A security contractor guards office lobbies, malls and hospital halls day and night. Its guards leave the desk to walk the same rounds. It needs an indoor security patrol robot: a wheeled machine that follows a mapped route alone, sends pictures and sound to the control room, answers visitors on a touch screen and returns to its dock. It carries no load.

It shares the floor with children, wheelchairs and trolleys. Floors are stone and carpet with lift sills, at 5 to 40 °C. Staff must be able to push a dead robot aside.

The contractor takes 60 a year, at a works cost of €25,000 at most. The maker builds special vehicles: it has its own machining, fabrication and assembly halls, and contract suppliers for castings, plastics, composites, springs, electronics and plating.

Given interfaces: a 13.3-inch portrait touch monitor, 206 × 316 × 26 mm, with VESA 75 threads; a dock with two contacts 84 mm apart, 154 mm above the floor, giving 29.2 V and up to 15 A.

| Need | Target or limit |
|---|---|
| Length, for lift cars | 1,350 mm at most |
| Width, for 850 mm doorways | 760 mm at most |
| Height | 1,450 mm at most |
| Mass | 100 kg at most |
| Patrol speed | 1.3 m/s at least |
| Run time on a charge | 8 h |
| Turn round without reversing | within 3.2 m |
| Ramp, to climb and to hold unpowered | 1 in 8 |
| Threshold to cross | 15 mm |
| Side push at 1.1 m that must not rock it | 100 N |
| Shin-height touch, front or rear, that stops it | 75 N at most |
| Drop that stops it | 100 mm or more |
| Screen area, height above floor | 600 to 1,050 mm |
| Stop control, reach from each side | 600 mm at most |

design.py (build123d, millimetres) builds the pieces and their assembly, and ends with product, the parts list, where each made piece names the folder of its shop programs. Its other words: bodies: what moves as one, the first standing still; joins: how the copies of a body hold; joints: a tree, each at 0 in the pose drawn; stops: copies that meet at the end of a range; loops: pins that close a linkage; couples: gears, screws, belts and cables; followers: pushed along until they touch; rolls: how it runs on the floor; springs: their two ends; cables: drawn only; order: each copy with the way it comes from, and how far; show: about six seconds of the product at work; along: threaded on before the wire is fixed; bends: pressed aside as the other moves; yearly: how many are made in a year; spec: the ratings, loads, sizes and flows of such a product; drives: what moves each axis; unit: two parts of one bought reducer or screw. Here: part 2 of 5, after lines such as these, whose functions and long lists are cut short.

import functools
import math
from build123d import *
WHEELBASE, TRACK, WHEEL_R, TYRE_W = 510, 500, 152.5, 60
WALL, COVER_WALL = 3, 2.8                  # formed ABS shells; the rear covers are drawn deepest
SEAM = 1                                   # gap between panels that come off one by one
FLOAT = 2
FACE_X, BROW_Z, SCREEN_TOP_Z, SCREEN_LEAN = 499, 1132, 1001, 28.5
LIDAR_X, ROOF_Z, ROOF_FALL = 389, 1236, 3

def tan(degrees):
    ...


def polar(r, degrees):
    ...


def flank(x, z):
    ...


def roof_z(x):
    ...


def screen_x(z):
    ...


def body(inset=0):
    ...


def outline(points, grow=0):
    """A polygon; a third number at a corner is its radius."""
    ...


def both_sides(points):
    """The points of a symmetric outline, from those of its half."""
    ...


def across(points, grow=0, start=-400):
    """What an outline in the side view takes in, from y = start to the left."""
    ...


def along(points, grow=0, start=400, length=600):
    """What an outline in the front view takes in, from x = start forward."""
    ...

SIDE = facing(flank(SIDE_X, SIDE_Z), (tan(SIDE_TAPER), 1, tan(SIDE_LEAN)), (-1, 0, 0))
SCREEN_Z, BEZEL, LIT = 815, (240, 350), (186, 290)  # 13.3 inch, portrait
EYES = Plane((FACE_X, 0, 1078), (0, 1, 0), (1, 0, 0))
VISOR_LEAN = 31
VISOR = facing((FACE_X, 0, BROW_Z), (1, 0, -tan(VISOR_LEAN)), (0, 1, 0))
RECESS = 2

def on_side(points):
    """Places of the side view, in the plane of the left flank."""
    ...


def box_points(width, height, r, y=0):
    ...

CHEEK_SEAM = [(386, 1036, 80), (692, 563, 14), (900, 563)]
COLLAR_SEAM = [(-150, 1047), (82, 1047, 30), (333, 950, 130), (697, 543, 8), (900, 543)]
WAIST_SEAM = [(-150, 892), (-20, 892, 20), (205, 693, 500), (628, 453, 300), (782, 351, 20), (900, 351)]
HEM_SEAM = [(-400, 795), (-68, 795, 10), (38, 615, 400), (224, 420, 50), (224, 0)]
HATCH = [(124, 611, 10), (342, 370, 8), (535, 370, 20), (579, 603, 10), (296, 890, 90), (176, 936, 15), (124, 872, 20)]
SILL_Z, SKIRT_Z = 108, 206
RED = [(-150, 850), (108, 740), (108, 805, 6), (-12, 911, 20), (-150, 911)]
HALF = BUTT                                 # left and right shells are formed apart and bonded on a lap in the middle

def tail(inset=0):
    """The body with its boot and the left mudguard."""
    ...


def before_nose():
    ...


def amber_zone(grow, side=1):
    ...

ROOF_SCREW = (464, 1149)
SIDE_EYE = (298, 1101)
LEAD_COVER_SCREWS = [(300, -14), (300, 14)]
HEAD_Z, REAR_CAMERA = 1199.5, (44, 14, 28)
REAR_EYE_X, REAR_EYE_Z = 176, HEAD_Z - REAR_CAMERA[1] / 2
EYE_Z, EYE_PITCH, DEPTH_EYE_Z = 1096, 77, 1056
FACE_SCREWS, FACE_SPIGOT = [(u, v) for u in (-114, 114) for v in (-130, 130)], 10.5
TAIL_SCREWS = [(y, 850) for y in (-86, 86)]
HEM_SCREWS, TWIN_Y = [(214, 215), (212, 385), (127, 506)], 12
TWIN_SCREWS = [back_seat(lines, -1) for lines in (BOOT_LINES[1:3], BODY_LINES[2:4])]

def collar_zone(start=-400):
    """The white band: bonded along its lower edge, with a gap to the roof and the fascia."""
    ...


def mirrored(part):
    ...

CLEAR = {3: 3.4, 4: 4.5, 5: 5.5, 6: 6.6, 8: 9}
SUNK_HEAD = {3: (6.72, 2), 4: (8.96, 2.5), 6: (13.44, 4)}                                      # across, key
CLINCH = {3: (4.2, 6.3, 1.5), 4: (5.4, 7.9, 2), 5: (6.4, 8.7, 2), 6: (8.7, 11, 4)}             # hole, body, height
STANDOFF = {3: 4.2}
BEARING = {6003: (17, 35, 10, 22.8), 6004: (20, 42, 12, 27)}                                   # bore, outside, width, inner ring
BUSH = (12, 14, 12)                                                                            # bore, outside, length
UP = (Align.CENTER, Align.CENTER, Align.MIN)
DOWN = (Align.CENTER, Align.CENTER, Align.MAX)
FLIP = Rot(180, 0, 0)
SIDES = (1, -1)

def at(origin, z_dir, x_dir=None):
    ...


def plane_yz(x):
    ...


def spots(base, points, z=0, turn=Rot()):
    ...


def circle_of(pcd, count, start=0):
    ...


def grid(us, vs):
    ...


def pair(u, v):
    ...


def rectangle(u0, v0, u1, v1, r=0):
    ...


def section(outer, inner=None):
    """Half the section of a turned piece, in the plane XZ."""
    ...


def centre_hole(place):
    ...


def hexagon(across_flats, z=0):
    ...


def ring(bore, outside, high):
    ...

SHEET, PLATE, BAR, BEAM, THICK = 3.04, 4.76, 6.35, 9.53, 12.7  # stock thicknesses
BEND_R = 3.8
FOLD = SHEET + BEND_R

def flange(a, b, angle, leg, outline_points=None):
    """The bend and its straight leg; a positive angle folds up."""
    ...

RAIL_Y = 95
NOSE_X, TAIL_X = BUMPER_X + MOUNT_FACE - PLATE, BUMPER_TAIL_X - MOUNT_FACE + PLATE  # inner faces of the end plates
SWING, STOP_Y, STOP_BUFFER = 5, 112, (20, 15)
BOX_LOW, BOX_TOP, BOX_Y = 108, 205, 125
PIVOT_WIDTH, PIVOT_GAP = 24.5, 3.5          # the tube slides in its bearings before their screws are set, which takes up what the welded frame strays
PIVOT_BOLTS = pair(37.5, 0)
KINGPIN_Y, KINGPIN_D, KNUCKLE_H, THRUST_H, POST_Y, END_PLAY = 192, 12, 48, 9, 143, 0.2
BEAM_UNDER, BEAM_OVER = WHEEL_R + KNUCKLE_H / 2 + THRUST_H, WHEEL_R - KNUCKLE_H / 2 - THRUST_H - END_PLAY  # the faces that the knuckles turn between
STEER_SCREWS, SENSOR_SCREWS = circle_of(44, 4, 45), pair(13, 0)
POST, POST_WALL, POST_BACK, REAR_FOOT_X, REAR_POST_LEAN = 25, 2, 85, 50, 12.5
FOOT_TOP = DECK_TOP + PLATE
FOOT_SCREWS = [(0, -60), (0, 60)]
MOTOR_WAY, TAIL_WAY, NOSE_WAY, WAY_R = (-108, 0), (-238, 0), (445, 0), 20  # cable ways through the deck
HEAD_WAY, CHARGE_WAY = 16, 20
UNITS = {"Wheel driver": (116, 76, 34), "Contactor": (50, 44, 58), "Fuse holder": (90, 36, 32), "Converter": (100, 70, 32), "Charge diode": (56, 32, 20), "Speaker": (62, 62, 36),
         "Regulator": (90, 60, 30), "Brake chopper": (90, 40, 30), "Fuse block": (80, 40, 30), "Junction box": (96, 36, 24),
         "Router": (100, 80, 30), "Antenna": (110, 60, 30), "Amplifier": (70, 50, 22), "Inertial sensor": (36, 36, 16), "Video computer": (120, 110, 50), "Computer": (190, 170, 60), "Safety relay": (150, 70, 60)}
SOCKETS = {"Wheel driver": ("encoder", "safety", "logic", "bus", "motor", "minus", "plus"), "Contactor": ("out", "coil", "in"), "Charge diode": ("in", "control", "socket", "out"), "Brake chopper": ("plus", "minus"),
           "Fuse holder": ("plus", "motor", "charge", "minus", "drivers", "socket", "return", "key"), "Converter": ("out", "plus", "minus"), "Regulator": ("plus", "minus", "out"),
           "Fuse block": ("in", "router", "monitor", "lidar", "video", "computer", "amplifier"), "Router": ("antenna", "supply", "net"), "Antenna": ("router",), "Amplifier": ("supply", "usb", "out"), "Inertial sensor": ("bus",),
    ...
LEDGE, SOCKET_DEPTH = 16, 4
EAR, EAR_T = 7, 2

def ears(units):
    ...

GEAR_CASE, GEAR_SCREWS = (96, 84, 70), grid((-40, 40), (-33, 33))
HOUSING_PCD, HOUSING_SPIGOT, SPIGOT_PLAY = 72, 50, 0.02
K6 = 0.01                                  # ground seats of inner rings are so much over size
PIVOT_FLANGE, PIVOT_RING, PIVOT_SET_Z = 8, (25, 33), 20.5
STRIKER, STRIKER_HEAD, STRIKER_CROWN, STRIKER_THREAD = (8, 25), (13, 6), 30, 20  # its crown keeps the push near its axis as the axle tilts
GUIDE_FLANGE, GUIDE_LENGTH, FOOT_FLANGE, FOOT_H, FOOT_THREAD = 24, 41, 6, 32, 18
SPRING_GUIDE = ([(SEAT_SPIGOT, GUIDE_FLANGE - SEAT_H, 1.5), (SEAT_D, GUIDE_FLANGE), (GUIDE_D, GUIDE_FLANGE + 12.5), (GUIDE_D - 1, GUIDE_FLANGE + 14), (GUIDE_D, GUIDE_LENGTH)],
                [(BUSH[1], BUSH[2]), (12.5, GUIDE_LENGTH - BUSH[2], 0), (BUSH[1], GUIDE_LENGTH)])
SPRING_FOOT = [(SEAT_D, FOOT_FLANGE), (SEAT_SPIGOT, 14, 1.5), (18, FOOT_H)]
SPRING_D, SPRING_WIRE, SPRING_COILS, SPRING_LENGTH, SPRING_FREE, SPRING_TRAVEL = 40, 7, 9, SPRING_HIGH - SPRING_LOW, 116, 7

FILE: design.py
def make_pivot_housing():
    """An oval flange unit UFL005. Its outer ring, drawn as one with it, rocks 2 degrees in a spherical seat."""
    with BuildPart() as housing:
        with BuildSketch():
            Circle(28)
            with Locations(*PIVOT_BOLTS):
                Circle(10)
            angle = math.degrees(math.acos(18 / PIVOT_BOLTS[0][0]))
            (u0, v0), (u1, v1) = polar(28, angle), polar(10, angle)
            add(outline(both_sides([(u0, -v0), (PIVOT_BOLTS[0][0] + u1, -v1), (PIVOT_BOLTS[0][0] + u1, v1), (u0, v0)])))
        extrude(amount=PIVOT_FLANGE)
        Cylinder(27, 16, align=UP)
        Hole(PIVOT_RING[1] / 2 + 0.05)
        with Locations(*PIVOT_BOLTS):
            Hole(CLEAR[8] / 2)
    return housing.part


def make_pivot_ring():
    with BuildPart() as part:
        with Locations((0, 0, 2)):
            Cylinder(PIVOT_RING[1] / 2, PIVOT_WIDTH - 2, align=UP)
        Hole(PIVOT_RING[0] / 2)
        with Locations(at((0, -PIVOT_RING[1] / 2, PIVOT_SET_Z), (0, -1, 0))):
            Hole(2.5, 6)
    return part.part


def make_spring_guide():
    with BuildPart() as guide:
        revolve(section(*SPRING_GUIDE), Axis.Z)
    return guide.part


def make_spring_foot():
    with BuildPart() as foot:
        revolve(section(SPRING_FOOT), Axis.Z)
        with Locations((0, 0, FOOT_H)):
            Hole(5, FOOT_THREAD)
    return foot.part


def make_striker():
    """z = 0 is the top of its crown."""
    across_flats, high = STRIKER_HEAD
    with BuildPart() as striker:
        extrude(hexagon(across_flats), amount=-high)
        with Locations((0, 0, -STRIKER_CROWN)):
            Sphere(STRIKER_CROWN, rotation=(90, 0, 0), mode=Mode.INTERSECT)
        with Locations((0, 0, -high)):
            Cylinder(STRIKER[0] / 2, STRIKER[1], align=DOWN)
    return striker.part


def make_swing_spring():
    return ring(SPRING_D - 2 * SPRING_WIRE, SPRING_D, SPRING_LENGTH)


def make_stop_buffer():
    with BuildPart() as buffer:
        Cylinder(STOP_BUFFER[0] / 2, STOP_BUFFER[1], align=UP)
        Cylinder(3, 12, align=DOWN)
    return buffer.part


# The rear drive. Along each axle

SIDE_FACE = BOX_Y + THICK
HOUSING_START, HOUSING_END, HUB_START, HUB_FACE, SHAFT_START = SIDE_FACE - 5, 222, 214, TRACK / 2 + 2, 62
HUB_FLANGE, HUB_PILOT, HUB_T, DISC_T, WHEEL_PCD = 112, 52, 10, 10, 90
ACCESS_D, ACCESS_TURN = 11, 15             # holes in the rear hub's flange pass the housing's screws and their driver
ACCESS_HOLES = circle_of(HOUSING_PCD, 4, ACCESS_TURN)
INNER_BEARING, OUTER_BEARING = SIDE_FACE, HUB_START - BEARING[6004][2]
DRIVE_D, KEY, KEY_DEPTH, KEY_TOP = 18, 6, 3.5, 11.8
KEYS = [(95, 40), (236, 25)]               # middle and length
HUB_FLOOR = HUB_FACE + 4
END_WASHER = (6.4, 22, 4)                  # bore, outside, thick; it bridges the hub's bore, and clamps the hub to the outer bearing


def from_z(start, steps):
    return [(d, z - start, *lead) for d, z, *lead in steps]


WHEEL_HOUSING = (from_z(HOUSING_START, [(HOUSING_SPIGOT - SPIGOT_PLAY, SIDE_FACE), (88, SIDE_FACE + 10), (56, HOUSING_END)]),
                 from_z(HOUSING_START, [(42, INNER_BEARING + 12), (36, OUTER_BEARING), (42, HOUSING_END)]))
WHEEL_SHAFT = from_z(SHAFT_START, [(DRIVE_D - 0.06, HOUSING_START, 1), (20 + K6, INNER_BEARING - 1.5), (19, INNER_BEARING), (20 + K6, INNER_BEARING + 12), (25, OUTER_BEARING), (20 + K6, HUB_START - 0.5), (DRIVE_D - 0.02, HUB_FLOOR - 1)])
SHAFT_THREAD = 20
HUB_OUTER = [(HUB_FLANGE, HUB_FACE), (HUB_PILOT - 0.06, HUB_FACE + DISC_T + 2)]
REAR_HUB = (from_z(HUB_START, [(30, HOUSING_END + 2, 1.5), (44, HUB_FACE - HUB_T), *HUB_OUTER]), from_z(HUB_START, [(DRIVE_D, HUB_FLOOR), (38, HUB_OUTER[-1][1])]))
MOTOR_Y, MOTOR_SIDE, MOTOR_LENGTH, BRAKE_LENGTH, RELEASE_R, GEAR_RATIO = BOX_Y - GEAR_CASE[2] / 2, 60, 100, 29, 46, 30


def make_wheel_housing():
    with BuildPart() as housing:
        revolve(section(*WHEEL_HOUSING), Axis.Z)
        with PolarLocations(HOUSING_PCD / 2, 4):
            Hole(CLEAR[6] / 2)
    return housing.part


def key_seat(middle):
    return at((DRIVE_D / 2 - KEY_DEPTH, 0, middle), (1, 0, 0), (0, 0, 1))


def make_wheel_shaft():
    with BuildPart() as shaft:
        revolve(section(WHEEL_SHAFT), Axis.Z)
        for middle, length in KEYS:
            with BuildSketch(key_seat(middle - SHAFT_START)):
                SlotOverall(length, KEY)
            extrude(amount=KEY, mode=Mode.SUBTRACT)
        with Locations((0, 0, WHEEL_SHAFT[-1][1])):
            Hole(3, SHAFT_THREAD)
        add(centre_hole(Pos()), mode=Mode.SUBTRACT)
    return shaft.part


@functools.cache
def parallel_key(width, length):
    with BuildPart() as key:
        with BuildSketch():
            SlotOverall(length, width)
        extrude(amount=width)
    return key.part


def make_circlip():
    with BuildPart() as clip:
        with BuildSketch():
            with Locations((0, -0.4)):
                Circle(11.7)
            with Locations(*pair(2.8, 11.5)):
                Circle(2)
                Circle(1, mode=Mode.SUBTRACT)
            Circle(9.5, mode=Mode.SUBTRACT)
            Rectangle(1.8, 15, align=(Align.CENTER, Align.MIN), mode=Mode.SUBTRACT)
        extrude(amount=1.2)
    return clip.part


def make_shaft_seal():
    with BuildPart() as seal:
        revolve(Plane.XZ * outline([(21, 0), (21, 7), (15.6, 7), (15.6, 4), (15, 2.6), (15, 2), (16.8, 1.5), (16.8, 5.5), (19.5, 5.5), (19.5, 0)]), Axis.Z)
    return seal.part


def make_rear_hub():
    with BuildPart() as hub:
        revolve(section(*REAR_HUB), Axis.Z)
        Box(KEY_TOP, KEY, HUB_FLOOR - HUB_START, align=(Align.MIN, Align.CENTER, Align.MIN), mode=Mode.SUBTRACT)
        with PolarLocations(WHEEL_PCD / 2, 3, 60):
            Hole(4)
        with Locations(*ACCESS_HOLES):
            Hole(ACCESS_D / 2)
    return hub.part


# The bought gear motor, about the middle of its hollow shaft; the motor points along -x.
MOTOR_AXIS = Plane((-GEAR_CASE[0] / 2, 0, 0), (0, 1, 0), (-1, 0, 0))
CROWN_R = 36
BRAKE_SWITCH, BRAKE_SWITCH_R = (10, 20, 10), 31


def make_gear_case():
    length, high, wide = GEAR_CASE
    with BuildPart() as case:
        extrude(outline(box_points(length, high, 6)), amount=wide / 2, both=True)
        Cylinder((HOUSING_SPIGOT - SPIGOT_PLAY) / 2, wide + 8)  # a pilot on each face
        chamfer(case.edges().filter_by(lambda e: abs(e.center().Z) > wide / 2 + 3), 0.5)
        Hole(17.6)
        Cylinder(CROWN_R + 1, 30, mode=Mode.SUBTRACT)
        with Locations(MOTOR_AXIS):
            Hole(7.1, 30)
        with Locations((0, 0, wide / 2), (0, 0, -wide / 2)), Locations(*GEAR_SCREWS):
            Hole(3, 15)
    return case.part


def make_gear_output():
    with BuildPart() as output:
        Cylinder(17.5, GEAR_CASE[2] - 1)
        with Locations((0, 0, 6.5)):
            Cylinder(CROWN_R, 8, align=UP)  # the crown wheel
        Hole(DRIVE_D / 2)
        chamfer(output.edges().filter_by(GeomType.CIRCLE).group_by(SortBy.RADIUS)[0], 0.5)
        Box(KEY_TOP, KEY, GEAR_CASE[2], align=(Align.MIN, Align.CENTER, Align.CENTER), mode=Mode.SUBTRACT)
    return output.part


def make_motor_stator():
    with BuildPart() as stator:
        extrude(MOTOR_AXIS * outline(box_points(MOTOR_SIDE, MOTOR_SIDE, 7)), amount=MOTOR_LENGTH)
        with Locations(MOTOR_AXIS):
            Hole(6.1)
        with Locations(MOTOR_AXIS.offset(MOTOR_LENGTH / 2)):
            Cylinder(15.5, MOTOR_LENGTH - 28, mode=Mode.SUBTRACT)
            with Locations((MOTOR_SIDE / 2 + 3, 0, 30)):
                Box(8, 24, 20)  # socket for the phases and sensors
    return stator.part


def make_motor_rotor():
    with BuildPart() as rotor:
        with Locations(MOTOR_AXIS.offset(-26)):
            Cylinder(6, 26 + MOTOR_LENGTH + BRAKE_LENGTH + 10, align=UP)  # the pinion is cut in its end
        with Locations(MOTOR_AXIS.offset(MOTOR_LENGTH / 2)):
            Cylinder(15, MOTOR_LENGTH - 30)
    return rotor.part


def make_motor_brake():
    with BuildPart() as brake:
        with Locations(MOTOR_AXIS.offset(MOTOR_LENGTH)):
            Cylinder(28, BRAKE_LENGTH, align=UP)
            Hole(6.1)
            with Locations((RELEASE_R - 8, 0, 4), (RELEASE_R - 8, 0, BRAKE_LENGTH - 1.5)):
                Box(28, 10, 3)  # the lever of the hand release, and the abutment of its cable
            with Locations((BRAKE_SWITCH_R, 0, BRAKE_LENGTH / 2)):
                Box(*BRAKE_SWITCH)  # it opens whenever the brake is off, by its coil or by hand
    return brake.part


def make_motor_encoder():
    with BuildPart() as encoder:
        with Locations(MOTOR_AXIS.offset(MOTOR_LENGTH + BRAKE_LENGTH)):
            Cylinder(22, 16, align=UP)
            Hole(6.1, 12)
        fillet(encoder.edges().sort_by(Axis.X)[0], 3)
    return encoder.part


# Wheels, about their middle; z is outward.

RIM_R, RIM_HALF, RIM_T, DRAFT = 130, 26, 6, 2
RIM_RIB = [(RIM_R, -7), (RIM_R + 2, -6), (RIM_R + 2, 6), (RIM_R, 7)]  # the tyre is vulcanised on over it
DISC_Z = HUB_FACE - TRACK / 2
EGG = [(78, 21), (89, 29)]                 # the two arcs of an opening: distance from the middle, radius
REAR_WHEEL_TURN = -ACCESS_TURN


def egg():
    (near, small), (far, large) = EGG
    angle = math.degrees(math.acos((small - large) / (far - near)))
    with BuildSketch() as opening:
        for centre, r in EGG:
            with Locations((centre, 0)):
                Circle(r)
        add(outline([(centre + polar(r, angle)[0], s * polar(r, angle)[1]) for s, (centre, r) in ((1, EGG[0]), (1, EGG[1]), (-1, EGG[1]), (-1, EGG[0]))]))
    return opening.sketch


def rim_inside(z):
    return RIM_R - RIM_T - (RIM_HALF - abs(z)) * tan(DRAFT)


def wheel_openings(below=0):
    one = Solid.extrude_taper((Pos(0, 0, DISC_Z - below) * egg()).faces()[0], (0, 0, DISC_T + 5), -DRAFT)
    return [Rot(0, 0, 30 + 60 * k) * one for k in range(6)]


@functools.cache
def make_wheel():
    top = DISC_Z + DISC_T
    with BuildPart() as wheel:
        revolve(Plane.XZ * outline([(HUB_PILOT / 2, DISC_Z), (rim_inside(DISC_Z), DISC_Z, 3), (rim_inside(RIM_HALF), -RIM_HALF), (RIM_R, -RIM_HALF), *RIM_RIB, (RIM_R, RIM_HALF), (rim_inside(RIM_HALF), RIM_HALF), (rim_inside(top), top, 3), (HUB_PILOT / 2, top)]), Axis.Z)
        add(wheel_openings(), mode=Mode.SUBTRACT)
        with PolarLocations(WHEEL_PCD / 2, 3, 60):
            Hole(CLEAR[8] / 2)
    return wheel.part


@functools.cache
def make_tyre():
    with BuildPart() as tyre:
        revolve(Plane.XZ * outline([(RIM_R, -RIM_HALF), (RIM_R + 6, -TYRE_W / 2, 6), (WHEEL_R, -TYRE_W / 2, 10), (WHEEL_R, TYRE_W / 2, 10), (RIM_R + 6, TYRE_W / 2, 6), (RIM_R, RIM_HALF), *RIM_RIB[::-1]]), Axis.Z)
    return tyre.part


# The front axle and the steering. The steering arms aim at the middle of the rear axle.
# The inner wheel turns 39 degrees at full lock; 4 degrees further its arm meets the axle post, with the tyre still 10 clear.

ARM, ARM_T, ARM_HALF, BLOCK, STUB_ROOT = 90, 10, 11.5, 32, 20
ARM_ANGLE = 180 + math.degrees(math.atan2(KINGPIN_Y, WHEELBASE))
ARM_END = polar(ARM, ARM_ANGLE)
STUB_START, FRONT_HUB_START = KINGPIN_Y - BLOCK / 2 + 1, 218
FRONT_BEARINGS = (FRONT_HUB_START, HUB_FACE - BEARING[6003][2])
FRONT_SEAT = BEARING[6003][1] - 0.02        # N7, with retaining compound: the outer rings turn under the load
STUB_AXLE = from_z(STUB_START, [(STUB_ROOT + 0.04, KINGPIN_Y + BLOCK / 2), (24, FRONT_HUB_START, 1), (16.99, HUB_FACE - 1), (9.4, HUB_FACE + 2), (12, HUB_FACE + 19, 1)])
SPACER_LENGTH = FRONT_BEARINGS[1] - FRONT_BEARINGS[0] - BEARING[6003][2]
HUB_SPACER = [(22, SPACER_LENGTH)], [(17.5, SPACER_LENGTH, 0)]
FRONT_HUB = (from_z(FRONT_HUB_START, [(48, HUB_FACE - HUB_T), *HUB_OUTER]), from_z(FRONT_HUB_START, [(FRONT_SEAT, FRONT_HUB_START + 10), (30, FRONT_BEARINGS[1]), (FRONT_SEAT, HUB_OUTER[-1][1])]))
KINGPIN_FLANGE, KINGPIN_SCREWS = 7, pair(12, 0)  # a kingpin is screwed to the upper beam alone, so that nothing clamps its thrust bearings
KINGPIN = [(34, KINGPIN_FLANGE), (KINGPIN_D - 0.03, KINGPIN_FLANGE + 88, 1)]
AXLE_POST, POST_THREAD = [(20, BEAM_UNDER - BEAM_OVER)], 20
CRANK_HALF, CRANK_HUB, CRANK_TAIL, CRANK_STEP, SLIT, PINCH_X = 13, 19.05, 21, 16, 1.6, -12.5
CRANK = [(-CRANK_TAIL, -CRANK_HALF, 3), (ARM + 12, -CRANK_HALF, 12), (ARM + 12, CRANK_HALF, 12), (-CRANK_TAIL, CRANK_HALF, 3)]
STEER_KEY, STEER_KEY_FLOOR, STEER_KEY_TOP, STEER_KEY_Z = (4, 16), 3.5, 7.8, 22.5  # DIN 6885
STEER_KEY_SEAT = at((STEER_KEY_FLOOR, 0, STEER_KEY_Z), (1, 0, 0), (0, 0, 1))
EYE_W, EYE_REACH, EYE_GRIP = 12, 36, 14    # M8 rod ends: the ball's width, the shank's reach, the thread that is engaged
EYE_WASHER = 1.6
DRAG_Z, TIE_Z = (WHEEL_R + s * (ARM_T / 2 + EYE_WASHER + EYE_W / 2) for s in SIDES)
DRAG_ROD, TIE_ROD = (round(span - 2 * (EYE_REACH - EYE_GRIP)) for span in (KINGPIN_Y, 2 * (KINGPIN_Y + ARM_END[1])))
STEER_GEAR, STEER_CAN, STEER_SHAFT = (56, 61.5), (52, 92), (12, 32)
SENSOR_H = BEAM_UNDER + BEAM - STEER_SHAFT[1] - 4 - BEAM_OVER


def axle_beam():
    """The blank of both beams; y runs across the robot."""
    half = [(-20, KINGPIN_Y + 20, 19), (20, KINGPIN_Y + 20, 19), (20, 120, 40), (33, 40, 40)]
    with BuildPart() as beam:
        extrude(outline(half + [(x, -y, r) for x, y, r in half[:0:-1]] + [(-x, -y, r) for x, y, r in half[1:]] + [(-x, y, r) for x, y, r in half[:1:-1]]), amount=BEAM)
        with Locations((0, KINGPIN_Y), (0, -KINGPIN_Y)):
            Hole(KINGPIN_D / 2)
        with Locations((0, POST_Y), (0, -POST_Y)):
            Hole(CLEAR[8] / 2)
    return beam.part


def make_upper_beam():
    with BuildPart() as beam:
        add(axle_beam())
        Hole(32.3 / 2)
        with Locations(*STEER_SCREWS):
            Hole(CLEAR[5] / 2)
        with Locations((0, KINGPIN_Y), (0, -KINGPIN_Y)), Locations(*KINGPIN_SCREWS):
            Hole(2.5)
    return beam.part


def make_lower_beam():
    with BuildPart() as beam:
        add(axle_beam())
        with Locations(*SENSOR_SCREWS):
            Hole(CLEAR[3] / 2)
    return beam.part


def make_axle_post():
    with BuildPart() as post:
        revolve(section(AXLE_POST), Axis.Z)
        with Locations((0, 0, 0), (0, 0, AXLE_POST[0][1])):
            Hole(4, POST_THREAD)
    return post.part


def knuckle_outlines():
    """The block round the kingpin, and the block with the arm."""
    with BuildSketch() as whole:
        block = RectangleRounded(BLOCK, BLOCK, 3)
        SlotCenterPoint(polar(ARM / 2, ARM_ANGLE), ARM_END, 2 * ARM_HALF)
        fillet([whole.vertices().sort_by_distance(p)[0] for p in ((-BLOCK / 2, 6), (-10, -BLOCK / 2))], 7)
    return block, whole.sketch


def make_knuckle():
    block, whole = knuckle_outlines()
    with BuildPart() as knuckle:
        extrude(block, amount=KNUCKLE_H / 2, both=True)
        extrude(whole, amount=ARM_T / 2, both=True)
        Hole(BUSH[1] / 2)
        with Locations(ARM_END):
            Hole(8.1 / 2)
        with Locations(Plane.XZ):
            Hole(STUB_ROOT / 2)
    return knuckle.part


def make_stub_axle():
    with BuildPart() as stub:
        revolve(section(STUB_AXLE), Axis.Z)
        with Locations(at((0, 0, KINGPIN_Y - STUB_START), (0, 1, 0))):
            Hole(KINGPIN_D / 2 + 0.25)
        add(centre_hole(Pos(0, 0, STUB_AXLE[-1][1]) * FLIP), mode=Mode.SUBTRACT)
    return stub.part


def make_hub_spacer():
    with BuildPart() as spacer:
        revolve(section(*HUB_SPACER), Axis.Z)
    return spacer.part


def make_front_hub():
    with BuildPart() as hub:
        revolve(section(*FRONT_HUB), Axis.Z)
        with PolarLocations(WHEEL_PCD / 2, 3, 60):
            Hole(4)
    return hub.part


def make_kingpin():
    with BuildPart() as pin:
        revolve(section(KINGPIN), Axis.Z)
        with Locations(*KINGPIN_SCREWS):
            Hole(CLEAR[5] / 2)
        add(centre_hole(Pos(0, 0, KINGPIN[-1][1]) * FLIP), mode=Mode.SUBTRACT)
    return pin.part


def make_thrust_washer():
    return ring(12, 26, 2.7)


def make_thrust_race():
    """The housing washer with the caged balls."""
    with BuildPart() as race:
        revolve(section([(26, 2.7, 0), (24, THRUST_H - 2.7, 0)], [(13, 2.7, 0), (14, THRUST_H - 2.7, 0)]), Axis.Z)
    return race.part


def make_crank():
    """A keyed hub, slit and pinched on the shaft; z = 0 is its upper face."""
    with BuildPart() as crank:
        extrude(outline(CRANK), amount=CRANK_HUB)
        with Locations((CRANK_STEP, 0, BEAM)):
            Box(ARM + 12, 2 * CRANK_HALF, CRANK_HUB, align=(Align.MIN, Align.CENTER, Align.MIN), mode=Mode.SUBTRACT)
        Hole(STEER_SHAFT[0] / 2)
        Box(STEER_KEY_TOP, STEER_KEY[0], CRANK_HUB, align=(Align.MIN, Align.CENTER, Align.MIN), mode=Mode.SUBTRACT)
        Box(CRANK_TAIL, SLIT, CRANK_HUB, align=(Align.MAX, Align.CENTER, Align.MIN), mode=Mode.SUBTRACT)
        with Locations((ARM, 0)):
            Hole(8.1 / 2)
        with Locations(at((PINCH_X, CRANK_HALF, CRANK_HUB / 2), (0, 1, 0))):
            Hole(3)
            Hole(CLEAR[6] / 2, CRANK_HALF)
    return crank.part


@functools.cache
def make_rod_end():
    with BuildPart() as end:
        with Locations((0, 0, -EYE_REACH)):
            Cylinder(6.25, EYE_REACH - 7, align=UP)
        with Locations((0, 0, -5)):
            Box(14, 9, 10, align=UP, mode=Mode.SUBTRACT)
        extrude(hexagon(14, -EYE_REACH), amount=5)
        Cylinder(11, 9, rotation=(90, 0, 0))
        with Locations((0, 5.5, 0), (0, -5.5, 0)):
            Box(24, 2, 24, mode=Mode.SUBTRACT)
        Sphere(7.96, mode=Mode.SUBTRACT)
        with Locations((0, 0, -EYE_REACH)):
            Hole(4, 16)
    return end.part


@functools.cache
def make_rod_end_ball():
    with BuildPart() as ball:
        Sphere(7.94, rotation=(90, 0, 0))
        Box(20, EYE_W, 20, mode=Mode.INTERSECT)
        Cylinder(4, 20, rotation=(90, 0, 0), mode=Mode.SUBTRACT)
    return ball.part


def make_steering_gearbox():
    with BuildPart() as gearbox:
        Cylinder(STEER_GEAR[0] / 2, STEER_GEAR[1], align=DOWN)
        chamfer(gearbox.edges(), 0.4)
        Cylinder(16, 4, align=UP)
        with Locations(*STEER_SCREWS):
            Hole(2.5, 10)
        Hole(STEER_SHAFT[0] / 2 + 0.1, 10)
    return gearbox.part


def make_steering_motor():
    with BuildPart() as motor:
        with Locations((0, 0, -STEER_GEAR[1])):
            Cylinder(STEER_CAN[0] / 2, STEER_CAN[1], align=DOWN)
        fillet(motor.edges().sort_by(Axis.Z)[0], 1.5)
        with Locations((0, 0, -STEER_GEAR[1] - STEER_CAN[1])):
            Cylinder(8, 2, align=DOWN)
            with Locations(*pair(17, 0)):
                Box(0.5, 4.7, 6, align=DOWN)  # terminals
    return motor.part


def make_steering_shaft():
    with BuildPart() as shaft:
        with Locations((0, 0, -10)):
            Cylinder(STEER_SHAFT[0] / 2, STEER_SHAFT[1] + 10, align=UP)
        chamfer(shaft.edges().sort_by(Axis.Z)[-1], 0.4)
        with BuildSketch(STEER_KEY_SEAT):
            SlotOverall(*STEER_KEY[::-1])
        extrude(amount=STEER_KEY[0], mode=Mode.SUBTRACT)
    return shaft.part


def make_steering_sensor():
    with BuildPart() as sensor:
        Cylinder(19, SENSOR_H, align=UP)
        chamfer(sensor.edges().sort_by(Axis.Z)[-1], 3)
        with Locations(*SENSOR_SCREWS):
            Hole(1.5, 9)
    return sensor.part


# The tower: tube and sheet, TIG-welded, bolted to the deck

LOW_SHELF_Z, HIGH_SHELF_Z = 520, 800
INSIDE_Y = RAIL_Y - POST / 2
ELASTIC_BOND = 1                           # polyurethane adhesive between the shells and their aluminium carriers, which grow unlike in the warmth
CARRIER_FACE = WALL + ELASTIC_BOND         # the hatches are as thick, and lie flush
CARRIER_BACK = CARRIER_FACE + SHEET        # how far inside the flank the shelves' flanges lie
LOW_WING, HIGH_WING = (275, 560), (182, 385)
LOW_FIXINGS, HIGH_FIXINGS, FRONT_FIXING = [(310, 485), (490, 485)], [(205, 768), (360, 768)], (537, 485)
FAN_FLANGE_X, FANS, FAN_SCREWS = -25, pair(30, 851), [(16, 16), (-16, -16)]
FAN_DEPTH, GUARD_DEPTH, STOP_DEPTH, CHARGE_SOCKET_DEPTH = 20, 5, 28, 30
NUT_PLATE = 16
RELEASE_AT, RELEASE_BARREL, RELEASE_BODY, RELEASE_STEM = (60, 851), 14, 36, 54
SHELF_WAYS = grid((205, 450), (45, -45))
ON_LOW_SHELF = [("Router", 545, 0, 90), ("Amplifier", 135, 0, 90), ("Inertial sensor", 340, 120, 0), ("Fuse block", 345, -150, 180)]
ON_HIGH_SHELF = [("Video computer", 315, 0, 90), ("Antenna", 280, -135, 180)]  # the shelf is the antenna's ground plane, and the plastic shells let its waves out
ON_SPINE_RIGHT, ON_SPINE_LEFT = [("Computer", 315, 675, 0)], [("Safety relay", 315, 575, 0)]
BOARD, BOARD_AT, BOARD_T, BOARD_LIFT = (140, 100), (315, 700), 1.6, 12
BOARD_HOLES = grid((-64, 64), (-44, 44))
MONITOR, VESA, FACE_STANDOFF = (206, 316, 26), grid((-37.5, 37.5), (-37.5, 37.5)), 30
SCREEN_PLATE_FACE = -RECESS - WALL - FACE_STANDOFF + SHEET
MONITOR_FACE = SCREEN_PLATE_FACE + MONITOR[2]

FACE_BOSS = [(16, FACE_STANDOFF - SHEET), (FACE_SPIGOT - 0.1, FACE_STANDOFF - SHEET + WALL, 0.3)]  # bonded into the fascia; its screw clamps metal alone
HEAD_BACK, HEAD_FRONT, HEAD_HALF = 215, 474, 112
CAMERA, CAMERA_SCREWS = (30, 30, 12), pair(10, 0)
DEPTH_CAMERA, DEPTH_SCREWS = (90, 25, 20), pair(22.5, 0)
FACE_CAMERAS = [(y, EYE_Z) for y in (-EYE_PITCH, 0, EYE_PITCH)]
# Every camera of the head is screwed to the head plate, so that it keeps its aim when a shell comes off.
SIDE_CAMERAS = [at((SIDE_EYE[0], s * (HEAD_HALF + FOLD), SIDE_EYE[1]), (0, s, 0), (1, 0, 0)) for s in SIDES]
REAR_SCREW_BACK, REAR_SCREW_Y = 19, 10
REAR_SCREWS = [(REAR_EYE_X + REAR_SCREW_BACK, s * REAR_SCREW_Y) for s in SIDES]
VISOR_EYE, BRACKET_HALF, BRACKET_SCREWS = 24, 35, pair(25, 1126)
VISOR_CAMERA = VISOR.location * Pos(0, VISOR_EYE, -WALL - FLOAT - 1 - DEPTH_CAMERA[2])
ROOF_NUTS = [at((ROOF_SCREW[0], s * (HEAD_HALF + BEND_R), ROOF_SCREW[1]), (0, -s, 0), (1, 0, 0)) for s in SIDES]
ROOF_POST, ROOF_POST_THREAD = [(16, 28)], 11.5  # it is screwed up its stud to set the roof's height, and locked by a nut
ROOF_POST_Z = roof_z(LEAD_COVER_SCREWS[0][0] + ROOF_POST[0][0] / 2) - WALL - ROOF_POST[0][1]
LIDAR_Z, LIDAR_D, LIDAR_BANDS, LIDAR_DOWELS = 1240, 103.3, (17, 39, 15.7), [(0, 44.45), (0, -44.45)]
LIDAR_LEAD_X, VISOR_LEAD_Z = LIDAR_X - 65, 1173
RISER_H, RISER_TOP, RISER_THREAD, RISER_SCREWS = LIDAR_Z - HEAD_Z - SHEET, 8, 14, circle_of(50, 3)
LIDAR_RISER = [(66, RISER_H - RISER_TOP), (100, RISER_H)], [(22, RISER_H - RISER_TOP, 0), (CLEAR[6], RISER_H, 0)]


def front_post_x(z):
    return screen_x(z) - POST_BACK / polar(1, SCREEN_LEAN)[0]


def rear_post_x(z):
    return REAR_FOOT_X + (z - FOOT_TOP) * tan(REAR_POST_LEAN)


def post_length(lean):
    return (HEAD_Z - FOOT_TOP) / polar(1, lean)[0]


def post(lean):
    """A leaning tube, mitred level at both ends."""
    length, rise = post_length(lean), POST * tan(lean)
    with BuildPart() as tube:
        with BuildSketch(Plane.XY.offset(-POST)):
            Rectangle(POST, POST)
            Rectangle(POST - 2 * POST_WALL, POST - 2 * POST_WALL, mode=Mode.SUBTRACT)
        extrude(amount=length + 2 * POST)
        add(across([(-POST, -rise), (POST, rise), (POST, length + rise), (-POST, length - rise)]), mode=Mode.INTERSECT)
    return tube.part


def make_front_post():
    return post(-SCREEN_LEAN)


def make_rear_post():
    return post(REAR_POST_LEAN)


def make_tower_foot():
    with BuildPart() as foot:
        extrude(outline(box_points(56, 240, 6)), amount=PLATE)
        with Locations(*FOOT_SCREWS, (0, RAIL_Y), (0, -RAIL_Y)):  # the outer two vent the tubes
            Hole(CLEAR[6] / 2)
    return foot.part


def side_at(point, depth, side=1):
    """A place of the side view on a flank, so far under the skin; z points out."""
    place, normal = Vector(flank(*point)) - SIDE.z_dir * depth, SIDE.z_dir
    return at(*((v.X, side * v.Y, v.Z) for v in (place, normal, SIDE.x_dir)))


def on_flank(depth, thickness, side):
    """The place of a flat piece that lies so far under the skin; on the right it is turned over."""
    if side > 0:
        return SIDE.offset(-depth - thickness).location
    origin, x_dir, z_dir = (Vector(v.X, -v.Y, v.Z) for v in (SIDE.offset(-depth).origin, SIDE.x_dir, SIDE.z_dir))
    return at(origin, -z_dir, x_dir)


def shelf(z, back, wing, fixings, units):
    """A shelf between the posts, with a wing to each flank, folded down to carry its shells."""
    ends = [(x, flank(x, z - BEND_R)[1] - (CARRIER_BACK + FOLD) / SIDE.z_dir.Y) for x in wing]
    half = [*back, (wing[0], INSIDE_Y, 8), *ends, (wing[1], INSIDE_Y, 8), (front_post_x(z) + 14, INSIDE_Y)]
    angle = -math.degrees(math.acos(SIDE.z_dir.Z))
    with BuildPart() as plate:
        extrude(outline(half + [(p[0], -p[1], *p[2:]) for p in half[::-1]]), amount=SHEET)
        add([flange(ends[1], ends[0], angle, 48), flange(*((x, -y) for x, y in ends), angle, 48)])
        with Locations(*(Pos(0, 0, -z) * side_at(p, CARRIER_BACK, s) for p in fixings for s in SIDES)):
            Hole(2 + FLOAT, 2 * SHEET)
        with Locations(*ears(units)):
            Hole(CLINCH[4][0] / 2, 2 * SHEET)
        with Locations(*SHELF_WAYS):
            Hole(WAY_R, 2 * SHEET)
    return plate.part


def make_low_shelf():
    with BuildPart() as plate:
        add(shelf(LOW_SHELF_Z, [(rear_post_x(LOW_SHELF_Z) - 14, INSIDE_Y)], LOW_WING, [*LOW_FIXINGS, FRONT_FIXING], ON_LOW_SHELF))
        for s in SIDES:
            extrude(outline(rectangle(420, s * 105, 530, s * 175, 20)), amount=SHEET, mode=Mode.SUBTRACT)
    return plate.part


def make_high_shelf():
    edge, wide = FAN_FLANGE_X + FOLD, 100
    with BuildPart() as plate:
        add(shelf(HIGH_SHELF_Z, [(edge, wide), (60, wide, 20), (90, INSIDE_Y, 20)], HIGH_WING, HIGH_FIXINGS, ON_HIGH_SHELF))
        add(flange((edge, wide), (edge, -wide), 90, 73))
        extrude(outline(rectangle(20, -55, 150, 55, 20)), amount=SHEET, mode=Mode.SUBTRACT)
        with Locations(Plane.YZ.offset(FAN_FLANGE_X).shift_origin((FAN_FLANGE_X, 0, -HIGH_SHELF_Z))):
            with Locations(*FANS):
                Hole(17, 2 * SHEET)
                with Locations(*FAN_SCREWS):
                    Hole(CLINCH[3][0] / 2, 2 * SHEET)
            with Locations(*TAIL_SCREWS):
                Hole(CLINCH[4][0] / 2, 2 * SHEET)
            with Locations(RELEASE_AT):
                Hole(12.4 / 2, 2 * SHEET)
    return plate.part


def make_nut_plate():
    with BuildPart() as plate:
        extrude(outline(box_points(NUT_PLATE, NUT_PLATE, 1)), amount=SHEET)
        Hole(2)
    return plate.part


def make_nut_cage():
    room = NUT_PLATE + 2 * FLOAT
    with BuildPart() as cage:
        extrude(outline(box_points(room + 16, room + 8, 3)), amount=SHEET + 2.4)
        extrude(outline(box_points(room, room, 1)), amount=SHEET + 0.4, mode=Mode.SUBTRACT)
        Hole(2.5 + FLOAT)
    return cage.part


def make_spine():
    with BuildPart() as plate:
        extrude(outline(rectangle(190, LOW_SHELF_Z + SHEET, 440, HIGH_SHELF_Z)), amount=SHEET)
        with Locations(*ears(ON_SPINE_RIGHT + ON_SPINE_LEFT)):
            Hole(CLINCH[4][0] / 2)
        with Locations(BOARD_AT), Locations(*BOARD_HOLES):
            Hole(STANDOFF[3] / 2)
    return plate.part


def make_screen_plate():
    half_w, half_h = 129, 150
    with BuildPart() as plate:
        extrude(outline(box_points(2 * half_w, 2 * half_h, 0)) - outline(rectangle(-60, -115, 60, -65, 15)) - outline(rectangle(-60, 65, 60, 115, 15)), amount=SHEET)
        for s in SIDES:
            add(flange((s * half_w, s * half_h), (-s * half_w, s * half_h), -90, POST_BACK - POST / 2 + SCREEN_PLATE_FACE - FOLD))
        with Locations(*VESA):  # VESA 75
            Hole(CLEAR[4] / 2)
        with Locations(*FACE_SCREWS):
            Hole(2 + FLOAT)
    return plate.part


def make_face_boss():
    with BuildPart() as boss:
        revolve(section(FACE_BOSS), Axis.Z)
        with Locations((0, 0, FACE_BOSS[-1][1])):
            CounterSinkHole(FIXING_HOLE / 2, SUNK_HEAD[4][0] / 2, None, 90)
    return boss.part


def make_head_plate():
    edge, drop = HEAD_FRONT - FOLD, HEAD_Z - BEND_R
    half = [(REAR_EYE_X + 10, 20, 5), (HEAD_BACK, 28, 8), (HEAD_BACK, HEAD_HALF, 8), (edge, HEAD_HALF)]
    with BuildPart() as plate:
        extrude(outline(half + [(p[0], -p[1], *p[2:]) for p in half[::-1]]), amount=SHEET)
        add(flange((edge, -100), (edge, 100), -90, drop - DEPTH_EYE_Z + 18))
        for s in SIDES:
            add(flange(*[(460, s * HEAD_HALF), (420, s * HEAD_HALF)][::s], -90, 0, [(-20 * s, 0), (20 * s, 0), (20 * s, 16, 5), (43 * s, 30, 5), (43 * s, 62, 5), (-20 * s, 62, 5)]))
            add(flange(*[(SIDE_EYE[0] + 20, s * HEAD_HALF), (SIDE_EYE[0] - 20, s * HEAD_HALF)][::s], -90, drop - SIDE_EYE[1] + 17))
        with Locations(*(Pos(0, 0, -HEAD_Z) * place for place in ROOF_NUTS)):
            Hole(2 + FLOAT, 2 * SHEET)
        with Locations(*(Pos(0, 0, -HEAD_Z) * place for place in SIDE_CAMERAS)):
            Hole(4, 2 * SHEET)
            with Locations(*CAMERA_SCREWS):
                Hole(CLEAR[3] / 2, 2 * SHEET)
        with Locations(*REAR_SCREWS):
            Hole(CLEAR[3] / 2, 2 * SHEET)
        with Locations(Plane.YZ.offset(HEAD_FRONT).shift_origin((HEAD_FRONT, 0, -HEAD_Z))):
            with Locations(*FACE_CAMERAS):
                Hole(4, 2 * SHEET)
                with Locations(*CAMERA_SCREWS):
                    Hole(CLEAR[3] / 2, 2 * SHEET)
            with Locations((0, DEPTH_EYE_Z)):
                Hole(7, 2 * SHEET)
                with Locations(*DEPTH_SCREWS):
                    Hole(CLEAR[3] / 2, 2 * SHEET)
            with Locations(*BRACKET_SCREWS):
                Hole(CLINCH[4][0] / 2, 2 * SHEET)
            with Locations((0, VISOR_LEAD_Z)):
                Hole(HEAD_WAY / 2, 2 * SHEET)
        with Locations((LIDAR_X, 0)):
            Hole(11, 2 * SHEET)
            with Locations(*RISER_SCREWS):
                Hole(CLEAR[5] / 2, 2 * SHEET)
        with Locations((LIDAR_LEAD_X, 0)):
            Hole(HEAD_WAY / 2, 2 * SHEET)
        with Locations(*LEAD_COVER_SCREWS):
            Hole(2, 2 * SHEET)
    return plate.part


def make_camera_bracket():
    """Aims the visor's depth camera at the floor; it lies on the head plate's front flange."""
    seat = plane_yz(HEAD_FRONT).inverse() * VISOR_CAMERA
    bend = seat.position.Y - (seat.position.Z - SHEET) / tan(VISOR_LEAN) - BEND_R * tan(VISOR_LEAN / 2)
    low = BRACKET_SCREWS[0][1] - 10
    with BuildPart() as bracket:
        extrude(outline(both_sides([(BRACKET_HALF, low, 4), (BRACKET_HALF, bend)])), amount=SHEET)
        add(flange((BRACKET_HALF, bend), (-BRACKET_HALF, bend), VISOR_LEAN, 36))
        with Locations(*BRACKET_SCREWS):
            Hole(CLEAR[4] / 2, 2 * SHEET)
        with Locations(seat):
            Hole(7, 2 * SHEET)
            with Locations(*DEPTH_SCREWS):
                Hole(CLEAR[3] / 2, 2 * SHEET)
    return bracket.part


def make_roof_post():
    with BuildPart() as post:
        revolve(section(ROOF_POST), Axis.Z)
        with Locations((0, 0, 0), (0, 0, ROOF_POST[0][1])):
            Hole(2, ROOF_POST_THREAD)
    return post.part


def make_head_gusset():
    """Ties the head plate and its camera flange to a front post."""
    edge, low = HEAD_FRONT - SHEET, DEPTH_EYE_Z - 10
    face = lambda z: front_post_x(z) + POST / 2 / polar(1, SCREEN_LEAN)[0]
    with BuildPart() as gusset:
        extrude(outline([(face(HEAD_Z), HEAD_Z), (edge - 6, HEAD_Z), (edge, HEAD_Z - 6), (edge, low), (face(low - 30), low - 30)]), amount=SHEET)
        extrude(outline([(358, HEAD_Z - 28, 10), (edge - 24, HEAD_Z - 28, 10), (edge - 24, low + 22, 10), (414, low + 22, 10)]), amount=SHEET, mode=Mode.SUBTRACT)
    return gusset.part


def make_lidar_riser():
    with BuildPart() as riser:
        revolve(section(*LIDAR_RISER), Axis.Z)
        with Locations(*RISER_SCREWS):
            Hole(2.5, RISER_THREAD)
        with Locations(*LIDAR_DOWELS):
            Hole(2)
    return riser.part



def socket_places(name):
    """The floors of a unit's sockets."""
    (length, width, high), names = UNITS[name], SOCKETS[name]
    return {one: Pos((length - 6) * ((k + 0.5) / len(names) - 0.5), (LEDGE - width) / 2, high / 2 - SOCKET_DEPTH) for k, one in enumerate(names)}


def unit(name, fins=0):
    """A housing on two ears, with its sockets on a ledge along one side."""
    length, width, high = UNITS[name]
    pitch = (width - LEDGE) / (fins + 1)
    with BuildPart() as housing:
        extrude(outline(box_points(length, width, 3)), amount=high)
        extrude(outline(box_points(length + 4 * EAR, min(width, 30), 4)), amount=EAR_T)
        with Locations(*pair(length / 2 + EAR, 0)):
            Hole(CLEAR[4] / 2)
        if fins:
            with Locations((0, LEDGE / 2, high)), GridLocations(0, pitch, 1, fins):
                Box(length, pitch - 2, high / 2, mode=Mode.SUBTRACT)
        if name == "Speaker":
            Hole(26, 6)
        else:
            with Locations((0, (LEDGE - width) / 2, high)):
                Box(length, LEDGE, high, mode=Mode.SUBTRACT)
            with Locations(*socket_places(name).values()):
                Box(min((length - 6) / len(SOCKETS[name]) - 2, 18), LEDGE - 4, SOCKET_DEPTH, align=UP, mode=Mode.SUBTRACT)
    return housing.part


def make_monitor():
    with BuildPart() as monitor:
        extrude(outline(box_points(*MONITOR[:2], 4)), amount=MONITOR[2])
        with Locations(*VESA):
            Hole(2, 9)
    return monitor.part


def make_monitor_glass():
    with BuildPart() as glass:
        extrude(outline(box_points(LIT[0] + 3, LIT[1] + 3, 3)), amount=-MONITOR_FACE - RECESS - 0.1)
    return glass.part


@functools.cache
def make_camera():
    with BuildPart() as camera:
        extrude(outline(box_points(*CAMERA[:2], 3)), amount=CAMERA[2])
        Cylinder(7, 21, align=UP)
        with Locations((0, 0, 21)):
            Hole(5, 1)
        with Locations(*CAMERA_SCREWS):
            Hole(1.5, 7)
    return camera.part


@functools.cache
def make_depth_camera():
    with BuildPart() as camera:
        with BuildSketch():
            SlotOverall(*DEPTH_CAMERA[:2])
        extrude(amount=DEPTH_CAMERA[2])
        with Locations((0, 0, DEPTH_CAMERA[2])), Locations((-28, 0), (-8, 0), (10, 0), (28, 0)):
            Hole(4.5, 1)
        with Locations(*DEPTH_SCREWS):
            Hole(1.5, 7)
    return camera.part


def make_rear_camera():
    with BuildPart() as camera:
        with BuildSketch():
            SlotOverall(*REAR_CAMERA[:2])
        extrude(amount=-REAR_CAMERA[2])
        with Locations(*pair(13, 0)):
            Hole(4, 1)
        with Locations(*(at((s * REAR_SCREW_Y, REAR_CAMERA[1] / 2, -REAR_SCREW_BACK), (0, 1, 0)) for s in SIDES)):
            Hole(1.5, 7)
    return camera.part


def make_microphone():
    with BuildPart() as microphone:
        extrude(outline(box_points(36, 20, 3)), amount=-8)
        with Locations(*pair(5, 0)):
            Hole(1.5, 2)
    return microphone.part


def make_lidar_base():
    with BuildPart() as base:
        Cylinder(LIDAR_D / 2, LIDAR_BANDS[0], align=UP)
        chamfer(base.edges().sort_by(Axis.Z)[0], 1)
        Hole(6.35 / 2, 9)  # 1/4-20 UNC
        with Locations(*LIDAR_DOWELS):
            Hole(2.05, 5.5)
    return base.part


def make_lidar_window():
    return ring(0, LIDAR_D - 2, LIDAR_BANDS[1])


def make_lidar_cap():
    with BuildPart() as cap:
        Cylinder(LIDAR_D / 2, LIDAR_BANDS[2], align=UP)
        fillet(cap.edges().sort_by(Axis.Z)[-1], 3)
        with Locations((0, 0, LIDAR_BANDS[2] / 2)):
            Torus(LIDAR_D / 2, 0.6, mode=Mode.SUBTRACT)  # the seam of its lid
    return cap.part


def make_fan():
    with BuildPart() as fan:
        extrude(outline(box_points(40, 40, 3)), amount=FAN_DEPTH)
        Hole(19)
        Cylinder(10, FAN_DEPTH, align=UP)
        with Locations((0, 0, FAN_DEPTH / 2)), PolarLocations(14, 5):
            Box(11, 14, 1, rotation=(55, 0, 0))
        with GridLocations(32, 32, 2, 2):
            Hole(CLEAR[3] / 2)
    return fan.part


def make_fan_guard():
    with BuildPart() as guard:
        extrude(outline(box_points(40, 40, 3)), amount=GUARD_DEPTH)
        Hole(19)
        with BuildSketch(Plane.XY.offset(GUARD_DEPTH)):
            for r in (14, 8):
                Circle(r)
                Circle(r - 1.5, mode=Mode.SUBTRACT)
            Rectangle(39, 2)
            Rectangle(2, 39)
        extrude(amount=-2)
        with GridLocations(32, 32, 2, 2):
            Hole(CLEAR[3] / 2)
    return guard.part


def panel_switch(collar, depth=42):
    """A 22 mm operator with its contacts in the barrel; the panel's face is z = 0."""
    with BuildPart() as switch:
        Cylinder(14.75, collar, align=UP)
        chamfer(switch.edges().sort_by(Axis.Z)[-1], 1.5)
        Cylinder(11, 16, align=DOWN)
        Cylinder(10, depth, align=DOWN)
    return switch.part


def make_stop_switch():
    return panel_switch(11, STOP_DEPTH)


def make_stop_head():
    with BuildPart() as head:
        revolve(Plane.XZ * outline([(0, 11), (9, 11), (9, 20), (20, 20, 1), (20, 33, 7), (0, 36)]), Axis.Z)
    return head.part


def make_main_switch():
    with BuildPart() as switch:
        add(panel_switch(12))
        with Locations((0, 0, 12)):
            Box(2, 9, 12, mode=Mode.SUBTRACT)  # keyway
    return switch.part


def make_reset_button():
    with BuildPart() as button:
        add(panel_switch(10))
        Cylinder(10.5, 12, align=UP)
    return button.part


def make_charge_socket():
    """With its rubber cap on."""
    with BuildPart() as socket:
        Cylinder(13, 2, align=UP)
        Cylinder(11.5, 5, align=UP)
        fillet(socket.edges().sort_by(Axis.Z)[-1], 2)
        Cylinder(11, 16, align=DOWN)
        Cylinder(9, CHARGE_SOCKET_DEPTH, align=DOWN)
    return socket.part


def make_release_head():
    """The end of the brakes' twin pull cable; it bears on the back of its panel at z = 0."""
    with BuildPart() as head:
        Cylinder(8, RELEASE_BODY, align=DOWN)
        Cylinder(6, RELEASE_BARREL, align=UP)
        with Locations((0, 0, RELEASE_BARREL)):
            Hole(2.5, 10)
    return head.part


def make_release_knob():
    with BuildPart() as knob:
        revolve(Plane.XZ * outline([(0, -8), (2.5, -8), (2.5, 0), (4, 0), (4, RELEASE_STEM), (17, RELEASE_STEM + 7, 2), (17, RELEASE_STEM + 15, 4), (0, RELEASE_STEM + 15)]), Axis.Z)
        with Locations((0, 0, RELEASE_STEM + 15)):  # the lock's cylinder and keyway
            Cylinder(8, 2)
            Box(2, 9, 20, mode=Mode.SUBTRACT)
    return knob.part


def make_panel_nut():
    with BuildPart() as part:
        extrude(hexagon(26), amount=6)
        Hole(11)
    return part.part


def make_base_board():
    with BuildPart() as board:
        extrude(outline(box_points(*BOARD, 0)), amount=BOARD_T)
        with Locations(*BOARD_HOLES):
            Hole(1.6)
    return board.part


# Hatches

UPPER_HATCH_SCREWS = [(200, 912), (315, 813), (402, 764), (148, 772), (563, 590)]
LOWER_HATCH_SCREWS = [(166, 584), (300, 435), (499, 383), (531, 417)]
CARRIER_SPLIT = 517
FIXING_HOLE = 4.8


def hatch(far, screws):
    with BuildPart() as panel:
        extrude(outline(on_side(HATCH), -SEAM) & outline(on_side([*WAIST_SEAM, (900, far), (-150, far)]), -SEAM / 2), amount=CARRIER_FACE)
        with Locations(*on_side(screws)):
            Hole(3.8 / 2)  # with room for the plastic to grow against its carrier
    return panel.part


def make_upper_hatch():
    return hatch(1000, UPPER_HATCH_SCREWS)


def make_lower_hatch():
    return hatch(200, LOWER_HATCH_SCREWS)


def carrier(points, windows, fixings, screws, side):
    """Its countersinks face out, so left and right differ."""
    with BuildPart() as plate:
        extrude(outline(on_side(points)) - [outline(on_side(w)) for w in windows], amount=SHEET)
        with Locations(*on_side(screws)):
            Hole(CLINCH[3][0] / 2)
        with Locations(*spots(Pos(), on_side(fixings), *((SHEET,) if side > 0 else (0, FLIP)))):
            CounterSinkHole(FIXING_HOLE / 2, SUNK_HEAD[4][0] / 2, 2 * SHEET, 90)
    return plate.part


def side_carrier(side):
    x = CARRIER_SPLIT - 1
    points = [(110, 630, 8), (126, 613, 8), (344, 372, 8), (356, 352, 8), (420, 352, 20), (450, 367, 20), (x, 367, 4), (x, 606, 4), (560, 606, 4), (560, 637, 4), (298, 898, 90), (176, 946, 15), (110, 884, 20)]
    windows = [[(148, 742, 15), (148, 634, 15), (256, 514, 15), (492, 514, 15), (492, 655, 15), (406, 742, 15)], [(296, 466, 8), (366, 384, 10), (486, 384, 10), (486, 466, 10)], [(148, 796, 10), (292, 796, 10), (292, 856, 10), (186, 896, 10), (148, 858, 10)]]
    return carrier(points, windows, LOW_FIXINGS + HIGH_FIXINGS, [p for p in UPPER_HATCH_SCREWS + LOWER_HATCH_SCREWS if p[0] < x], side)


def front_carrier(side):
    x = CARRIER_SPLIT + 1
    return carrier([(x, 392, 4), (572, 392, 8), (582, 470, 20), (602, 560, 20), (600, 590, 8), (586, 603, 8), (x, 603, 4)], [], [FRONT_FIXING], [p for p in UPPER_HATCH_SCREWS + LOWER_HATCH_SCREWS if p[0] > x], side)


def make_side_carrier_left():
    return side_carrier(1)


def make_side_carrier_right():
    return side_carrier(-1)


def make_front_carrier_left():
    return front_carrier(1)


def make_front_carrier_right():
    return front_carrier(-1)


def adhesive(plate, k):
    """The cured adhesive on a stretch of a carrier's rim, where the shells cover it; k counts from below."""
    rim = plate.faces().sort_by(Axis.Z)[0] - outline(on_side(HATCH))
    with BuildPart() as line:
        extrude(rim.faces().sort_by(Axis.Y)[k], amount=ELASTIC_BOND, dir=(0, 0, 1))
    return line.part


def make_front_adhesive():
    return adhesive(front_carrier(1), 0)


def make_lower_adhesive():
    return adhesive(side_carrier(1), 0)


def make_upper_adhesive():
    return adhesive(side_carrier(1), 1)


STRIP_T = 5


def make_seam_strip():
    """Of the flank's own plastic and bonded behind its edge, it carries the inserts for the rear cover."""
    with BuildPart() as strip:
        extrude(outline(on_side([(104, 510, 5), (200, 408, 30), (200, 240, 20), (216, 170, 20), (216, SILL_Z + 2, 5), (248, SILL_Z + 2, 5), (248, 400, 20), (128, 542, 5), (104, 542, 5)])), amount=STRIP_T)
        with Locations(*on_side(HEM_SCREWS)):
            Hole(INSERT[0] / 2 + 0.1)
    return strip.part


BOND = 0.15                                # glue line behind the shells


def lining(x, y, z):
    """The inside of the body, moved in by so much."""
    return Pos(x, y, z) * body(WALL)


LAP, LAP_T = 20, 6                         # how far a lap reaches under each shell
FASCIA_TONGUES = [rectangle(250, 975, 280, 1090, 4), rectangle(365, 902, 472, 940, 4), rectangle(495, 756, 561, 790, 4)]
ROOF_TONGUE = rectangle(160, 1010, 190, 1116, 4)
# Under the shoulder's ledge the laps end in a blunt land, 1.5 high or more: their outlines in plan, and the chin's half width
COLLAR_RIB_PLAN = [(46, 0), (56, 163, 49), (339, 152), (339, 0)]
CHEEK_LAP_PLAN = [(344, 0), (344, 154), (562, 161), (562, 0)]
CHIN_LAP_Y = 145
INSERT = (4.6, 5.7, 7, 0.8)                # across, long, and the same of its flange


@functools.cache
def backing(solid):
    return solid(WALL + BOND) - solid(WALL + LAP_T)


def astride(seam, start):
    """What lies within a lap's reach of a seam."""
    below = [*seam, (seam[-1][0], -50), (seam[0][0], -50)]
    return across(below, LAP, start) - across(below, -LAP, start)


def lap(solid, zone, tongues=()):
    with BuildPart() as strip:
        add(backing(solid))
        add(zone + [across(tongue, start=LAP) for tongue in tongues], mode=Mode.INTERSECT)
    return strip.part


def insert_seat(screw):
    """The back of a lap, under a screw; z points in."""
    return screw.offset(-WALL - LAP_T).location * FLIP


def make_flanged_insert():
    with BuildPart() as insert:
        Cylinder(INSERT[0] / 2, INSERT[1], align=DOWN)
        Cylinder(INSERT[2] / 2, INSERT[3], align=DOWN)
        Hole(1.5)
    return insert.part


def upright(plan, low, high):
    """What an outline in plan takes in, between two heights."""
    return extrude(Plane.XY.offset(low) * outline(plan), amount=high - low, mode=Mode.PRIVATE)


def middle(low, high):
    return along(rectangle(-LAP, low, LAP, high, 4), start=-400)


@functools.cache
def make_collar_rib_left():
    """Backs the seam between collar and shoulder round the nape; roof and fascia lie on its tongues."""
    return lap(body, astride(COLLAR_SEAM, LAP + 1) & upright(COLLAR_RIB_PLAN, 900, 1100), [ROOF_TONGUE, FASCIA_TONGUES[0]])


@functools.cache
def make_cheek_lap_left():
    return lap(body, astride(COLLAR_SEAM, LAP) & upright(CHEEK_LAP_PLAN, 600, 1000), FASCIA_TONGUES[1:])


@functools.cache
def make_hem_lap_left():
    return lap(body, astride(HEM_SEAM[:-1], SEAM / 2) & across(rectangle(-200, 530, 100, 810)))


def make_collar_rib_right():
    return mirrored(make_collar_rib_left())


def make_cheek_lap_right():
    return mirrored(make_cheek_lap_left())


def make_hem_lap_right():
    return mirrored(make_hem_lap_left())


@functools.cache
def make_nape_lap():
    return lap(body, middle(919, 1110))


@functools.cache
def make_boot_lap():
    with BuildPart() as strip:
        add(lap(tail, middle(506, 773)))
        with Locations(insert_seat(TWIN_SCREWS[1])):
            CounterBoreHole(INSERT[0] / 2 + 0.1, INSERT[2] / 2 + 0.5, INSERT[3])
    return strip.part


@functools.cache
def make_chin():
    """The white band under the screen, in one piece with the lap that the bonnet is bonded to and the fascia lies on."""
    band = [COLLAR_SEAM[2][:2], *COLLAR_SEAM[3:], *CHEEK_SEAM[:0:-1], CHEEK_SEAM[0][:2]]
    without_corners = upright(rectangle(500, -CHIN_LAP_Y, 660, CHIN_LAP_Y), 500, 770) + along(rectangle(-112, 500, 112, 574), start=660)
    with BuildPart() as chin:
        add(body() & collar_zone() & before_nose())
        add(body(WALL + BOND) & (across(band, 12) & without_corners & before_nose()))
        add(body(WALL + LAP_T), mode=Mode.SUBTRACT)
    return chin.part



LAMP_BOARD, LAMP_SCREWS, LAMP_PLUGS = (88, 16), pair(30, 0), pair(14, 0)


def lamp_seats(corners, outward):
    """The planes of the boards that lie between these corners."""
    return [Plane((a + b) / 2, (b - a).normalized(), (b - a).cross(Vector(out)).cross(b - a).normalized()) for a, b, out in zip(map(Vector, corners), map(Vector, corners[1:]), outward)]


AMBER_SEATS = lamp_seats([(605, 207, 445), (682, 204, 396), (752, 180, 343), (792, 99, 330)], [(0.1, 1, 0.1), (0.4, 0.9, 0.2), (0.85, 0.3, 0.25)])
RED_SEATS = lamp_seats([(-22, 3, 895), (-17, 95, 895), (19, 176, 873), (87, 194, 809)], [(-0.9, 0, 0.45), (-0.8, 0.45, 0.45), (-0.1, 1, 0.1)])


def lens(window, rim, inward, seats):
    """window and rim: what the lens and its rim take in; inward: the way from the skin to the lens's back."""
    way = Vector(inward).normalized()
    with BuildPart() as bosses:
        with Locations(*seats), Locations(*LAMP_SCREWS):
            Cylinder(3.5, 50, align=UP)
        add(lining(*way * 2), mode=Mode.INTERSECT)
    with BuildPart() as part:
        add(body() & window)
        add(lining(*way * BOND) & rim)
        add(lining(*way * 4), mode=Mode.SUBTRACT)
        add(bosses.part)
        with Locations(*seats), Locations(*LAMP_SCREWS):
            Hole(1.2, 9.5)
    return part.part


@functools.cache
def make_amber_lens_left():
    below = [*WAIST_SEAM, (900, 200), (-150, 200)]
    return lens(amber_zone(-0.3) & across(below, -0.4), amber_zone(6) & across(below, 6) & across(rectangle(500, 200, 765, 600)), (-0.65, -0.7, -0.3), AMBER_SEATS)


@functools.cache
def make_red_lens_left():
    above = [*WAIST_SEAM, (900, 1000), (-150, 1000)]
    return lens(across(RED, -0.3, HALF) & across(above, -0.3), across([(-150, 850), (96, 740), (96, 824), (-10, 917), (-150, 917)], 0, HALF) & across(above, 6), (0.65, -0.6, -0.45), RED_SEATS)


def make_amber_lens_right():
    return mirrored(make_amber_lens_left())


def make_red_lens_right():
    return mirrored(make_red_lens_left())


def make_lamp_board():
    with BuildPart() as board:
        extrude(outline(box_points(*LAMP_BOARD, 0)), amount=BOARD_T)
        with Locations(*LAMP_SCREWS):
            Hole(1.6)
    return board.part


# The face, the roof's fittings, the nose flap and the tail panel.

FLAP_MAGNETS, MAGNET_X, FLAP_SUNK = pair(60, 276), 812, 2.5
TRAY_X = NOSE_X + PLATE
PANEL_SEAT_X = -79


def make_bezel():
    with BuildPart() as bezel:
        extrude(outline(box_points(*BEZEL, 12)) - outline(box_points(*LIT, 2)), amount=RECESS)
    return bezel.part


def make_camera_plate():
    with BuildPart() as plate:
        with BuildSketch():
            RectangleRounded(240, 90, 4)
            for (y, z), r in zip(FACE_CAMERAS, (8, 14, 10)):
                with Locations((y, z - EYES.origin.Z)):
                    Circle(r, mode=Mode.SUBTRACT)
            with Locations((0, DEPTH_EYE_Z - EYES.origin.Z)):
                RectangleRounded(88, 26, 9, mode=Mode.SUBTRACT)
        extrude(amount=RECESS)
    return plate.part
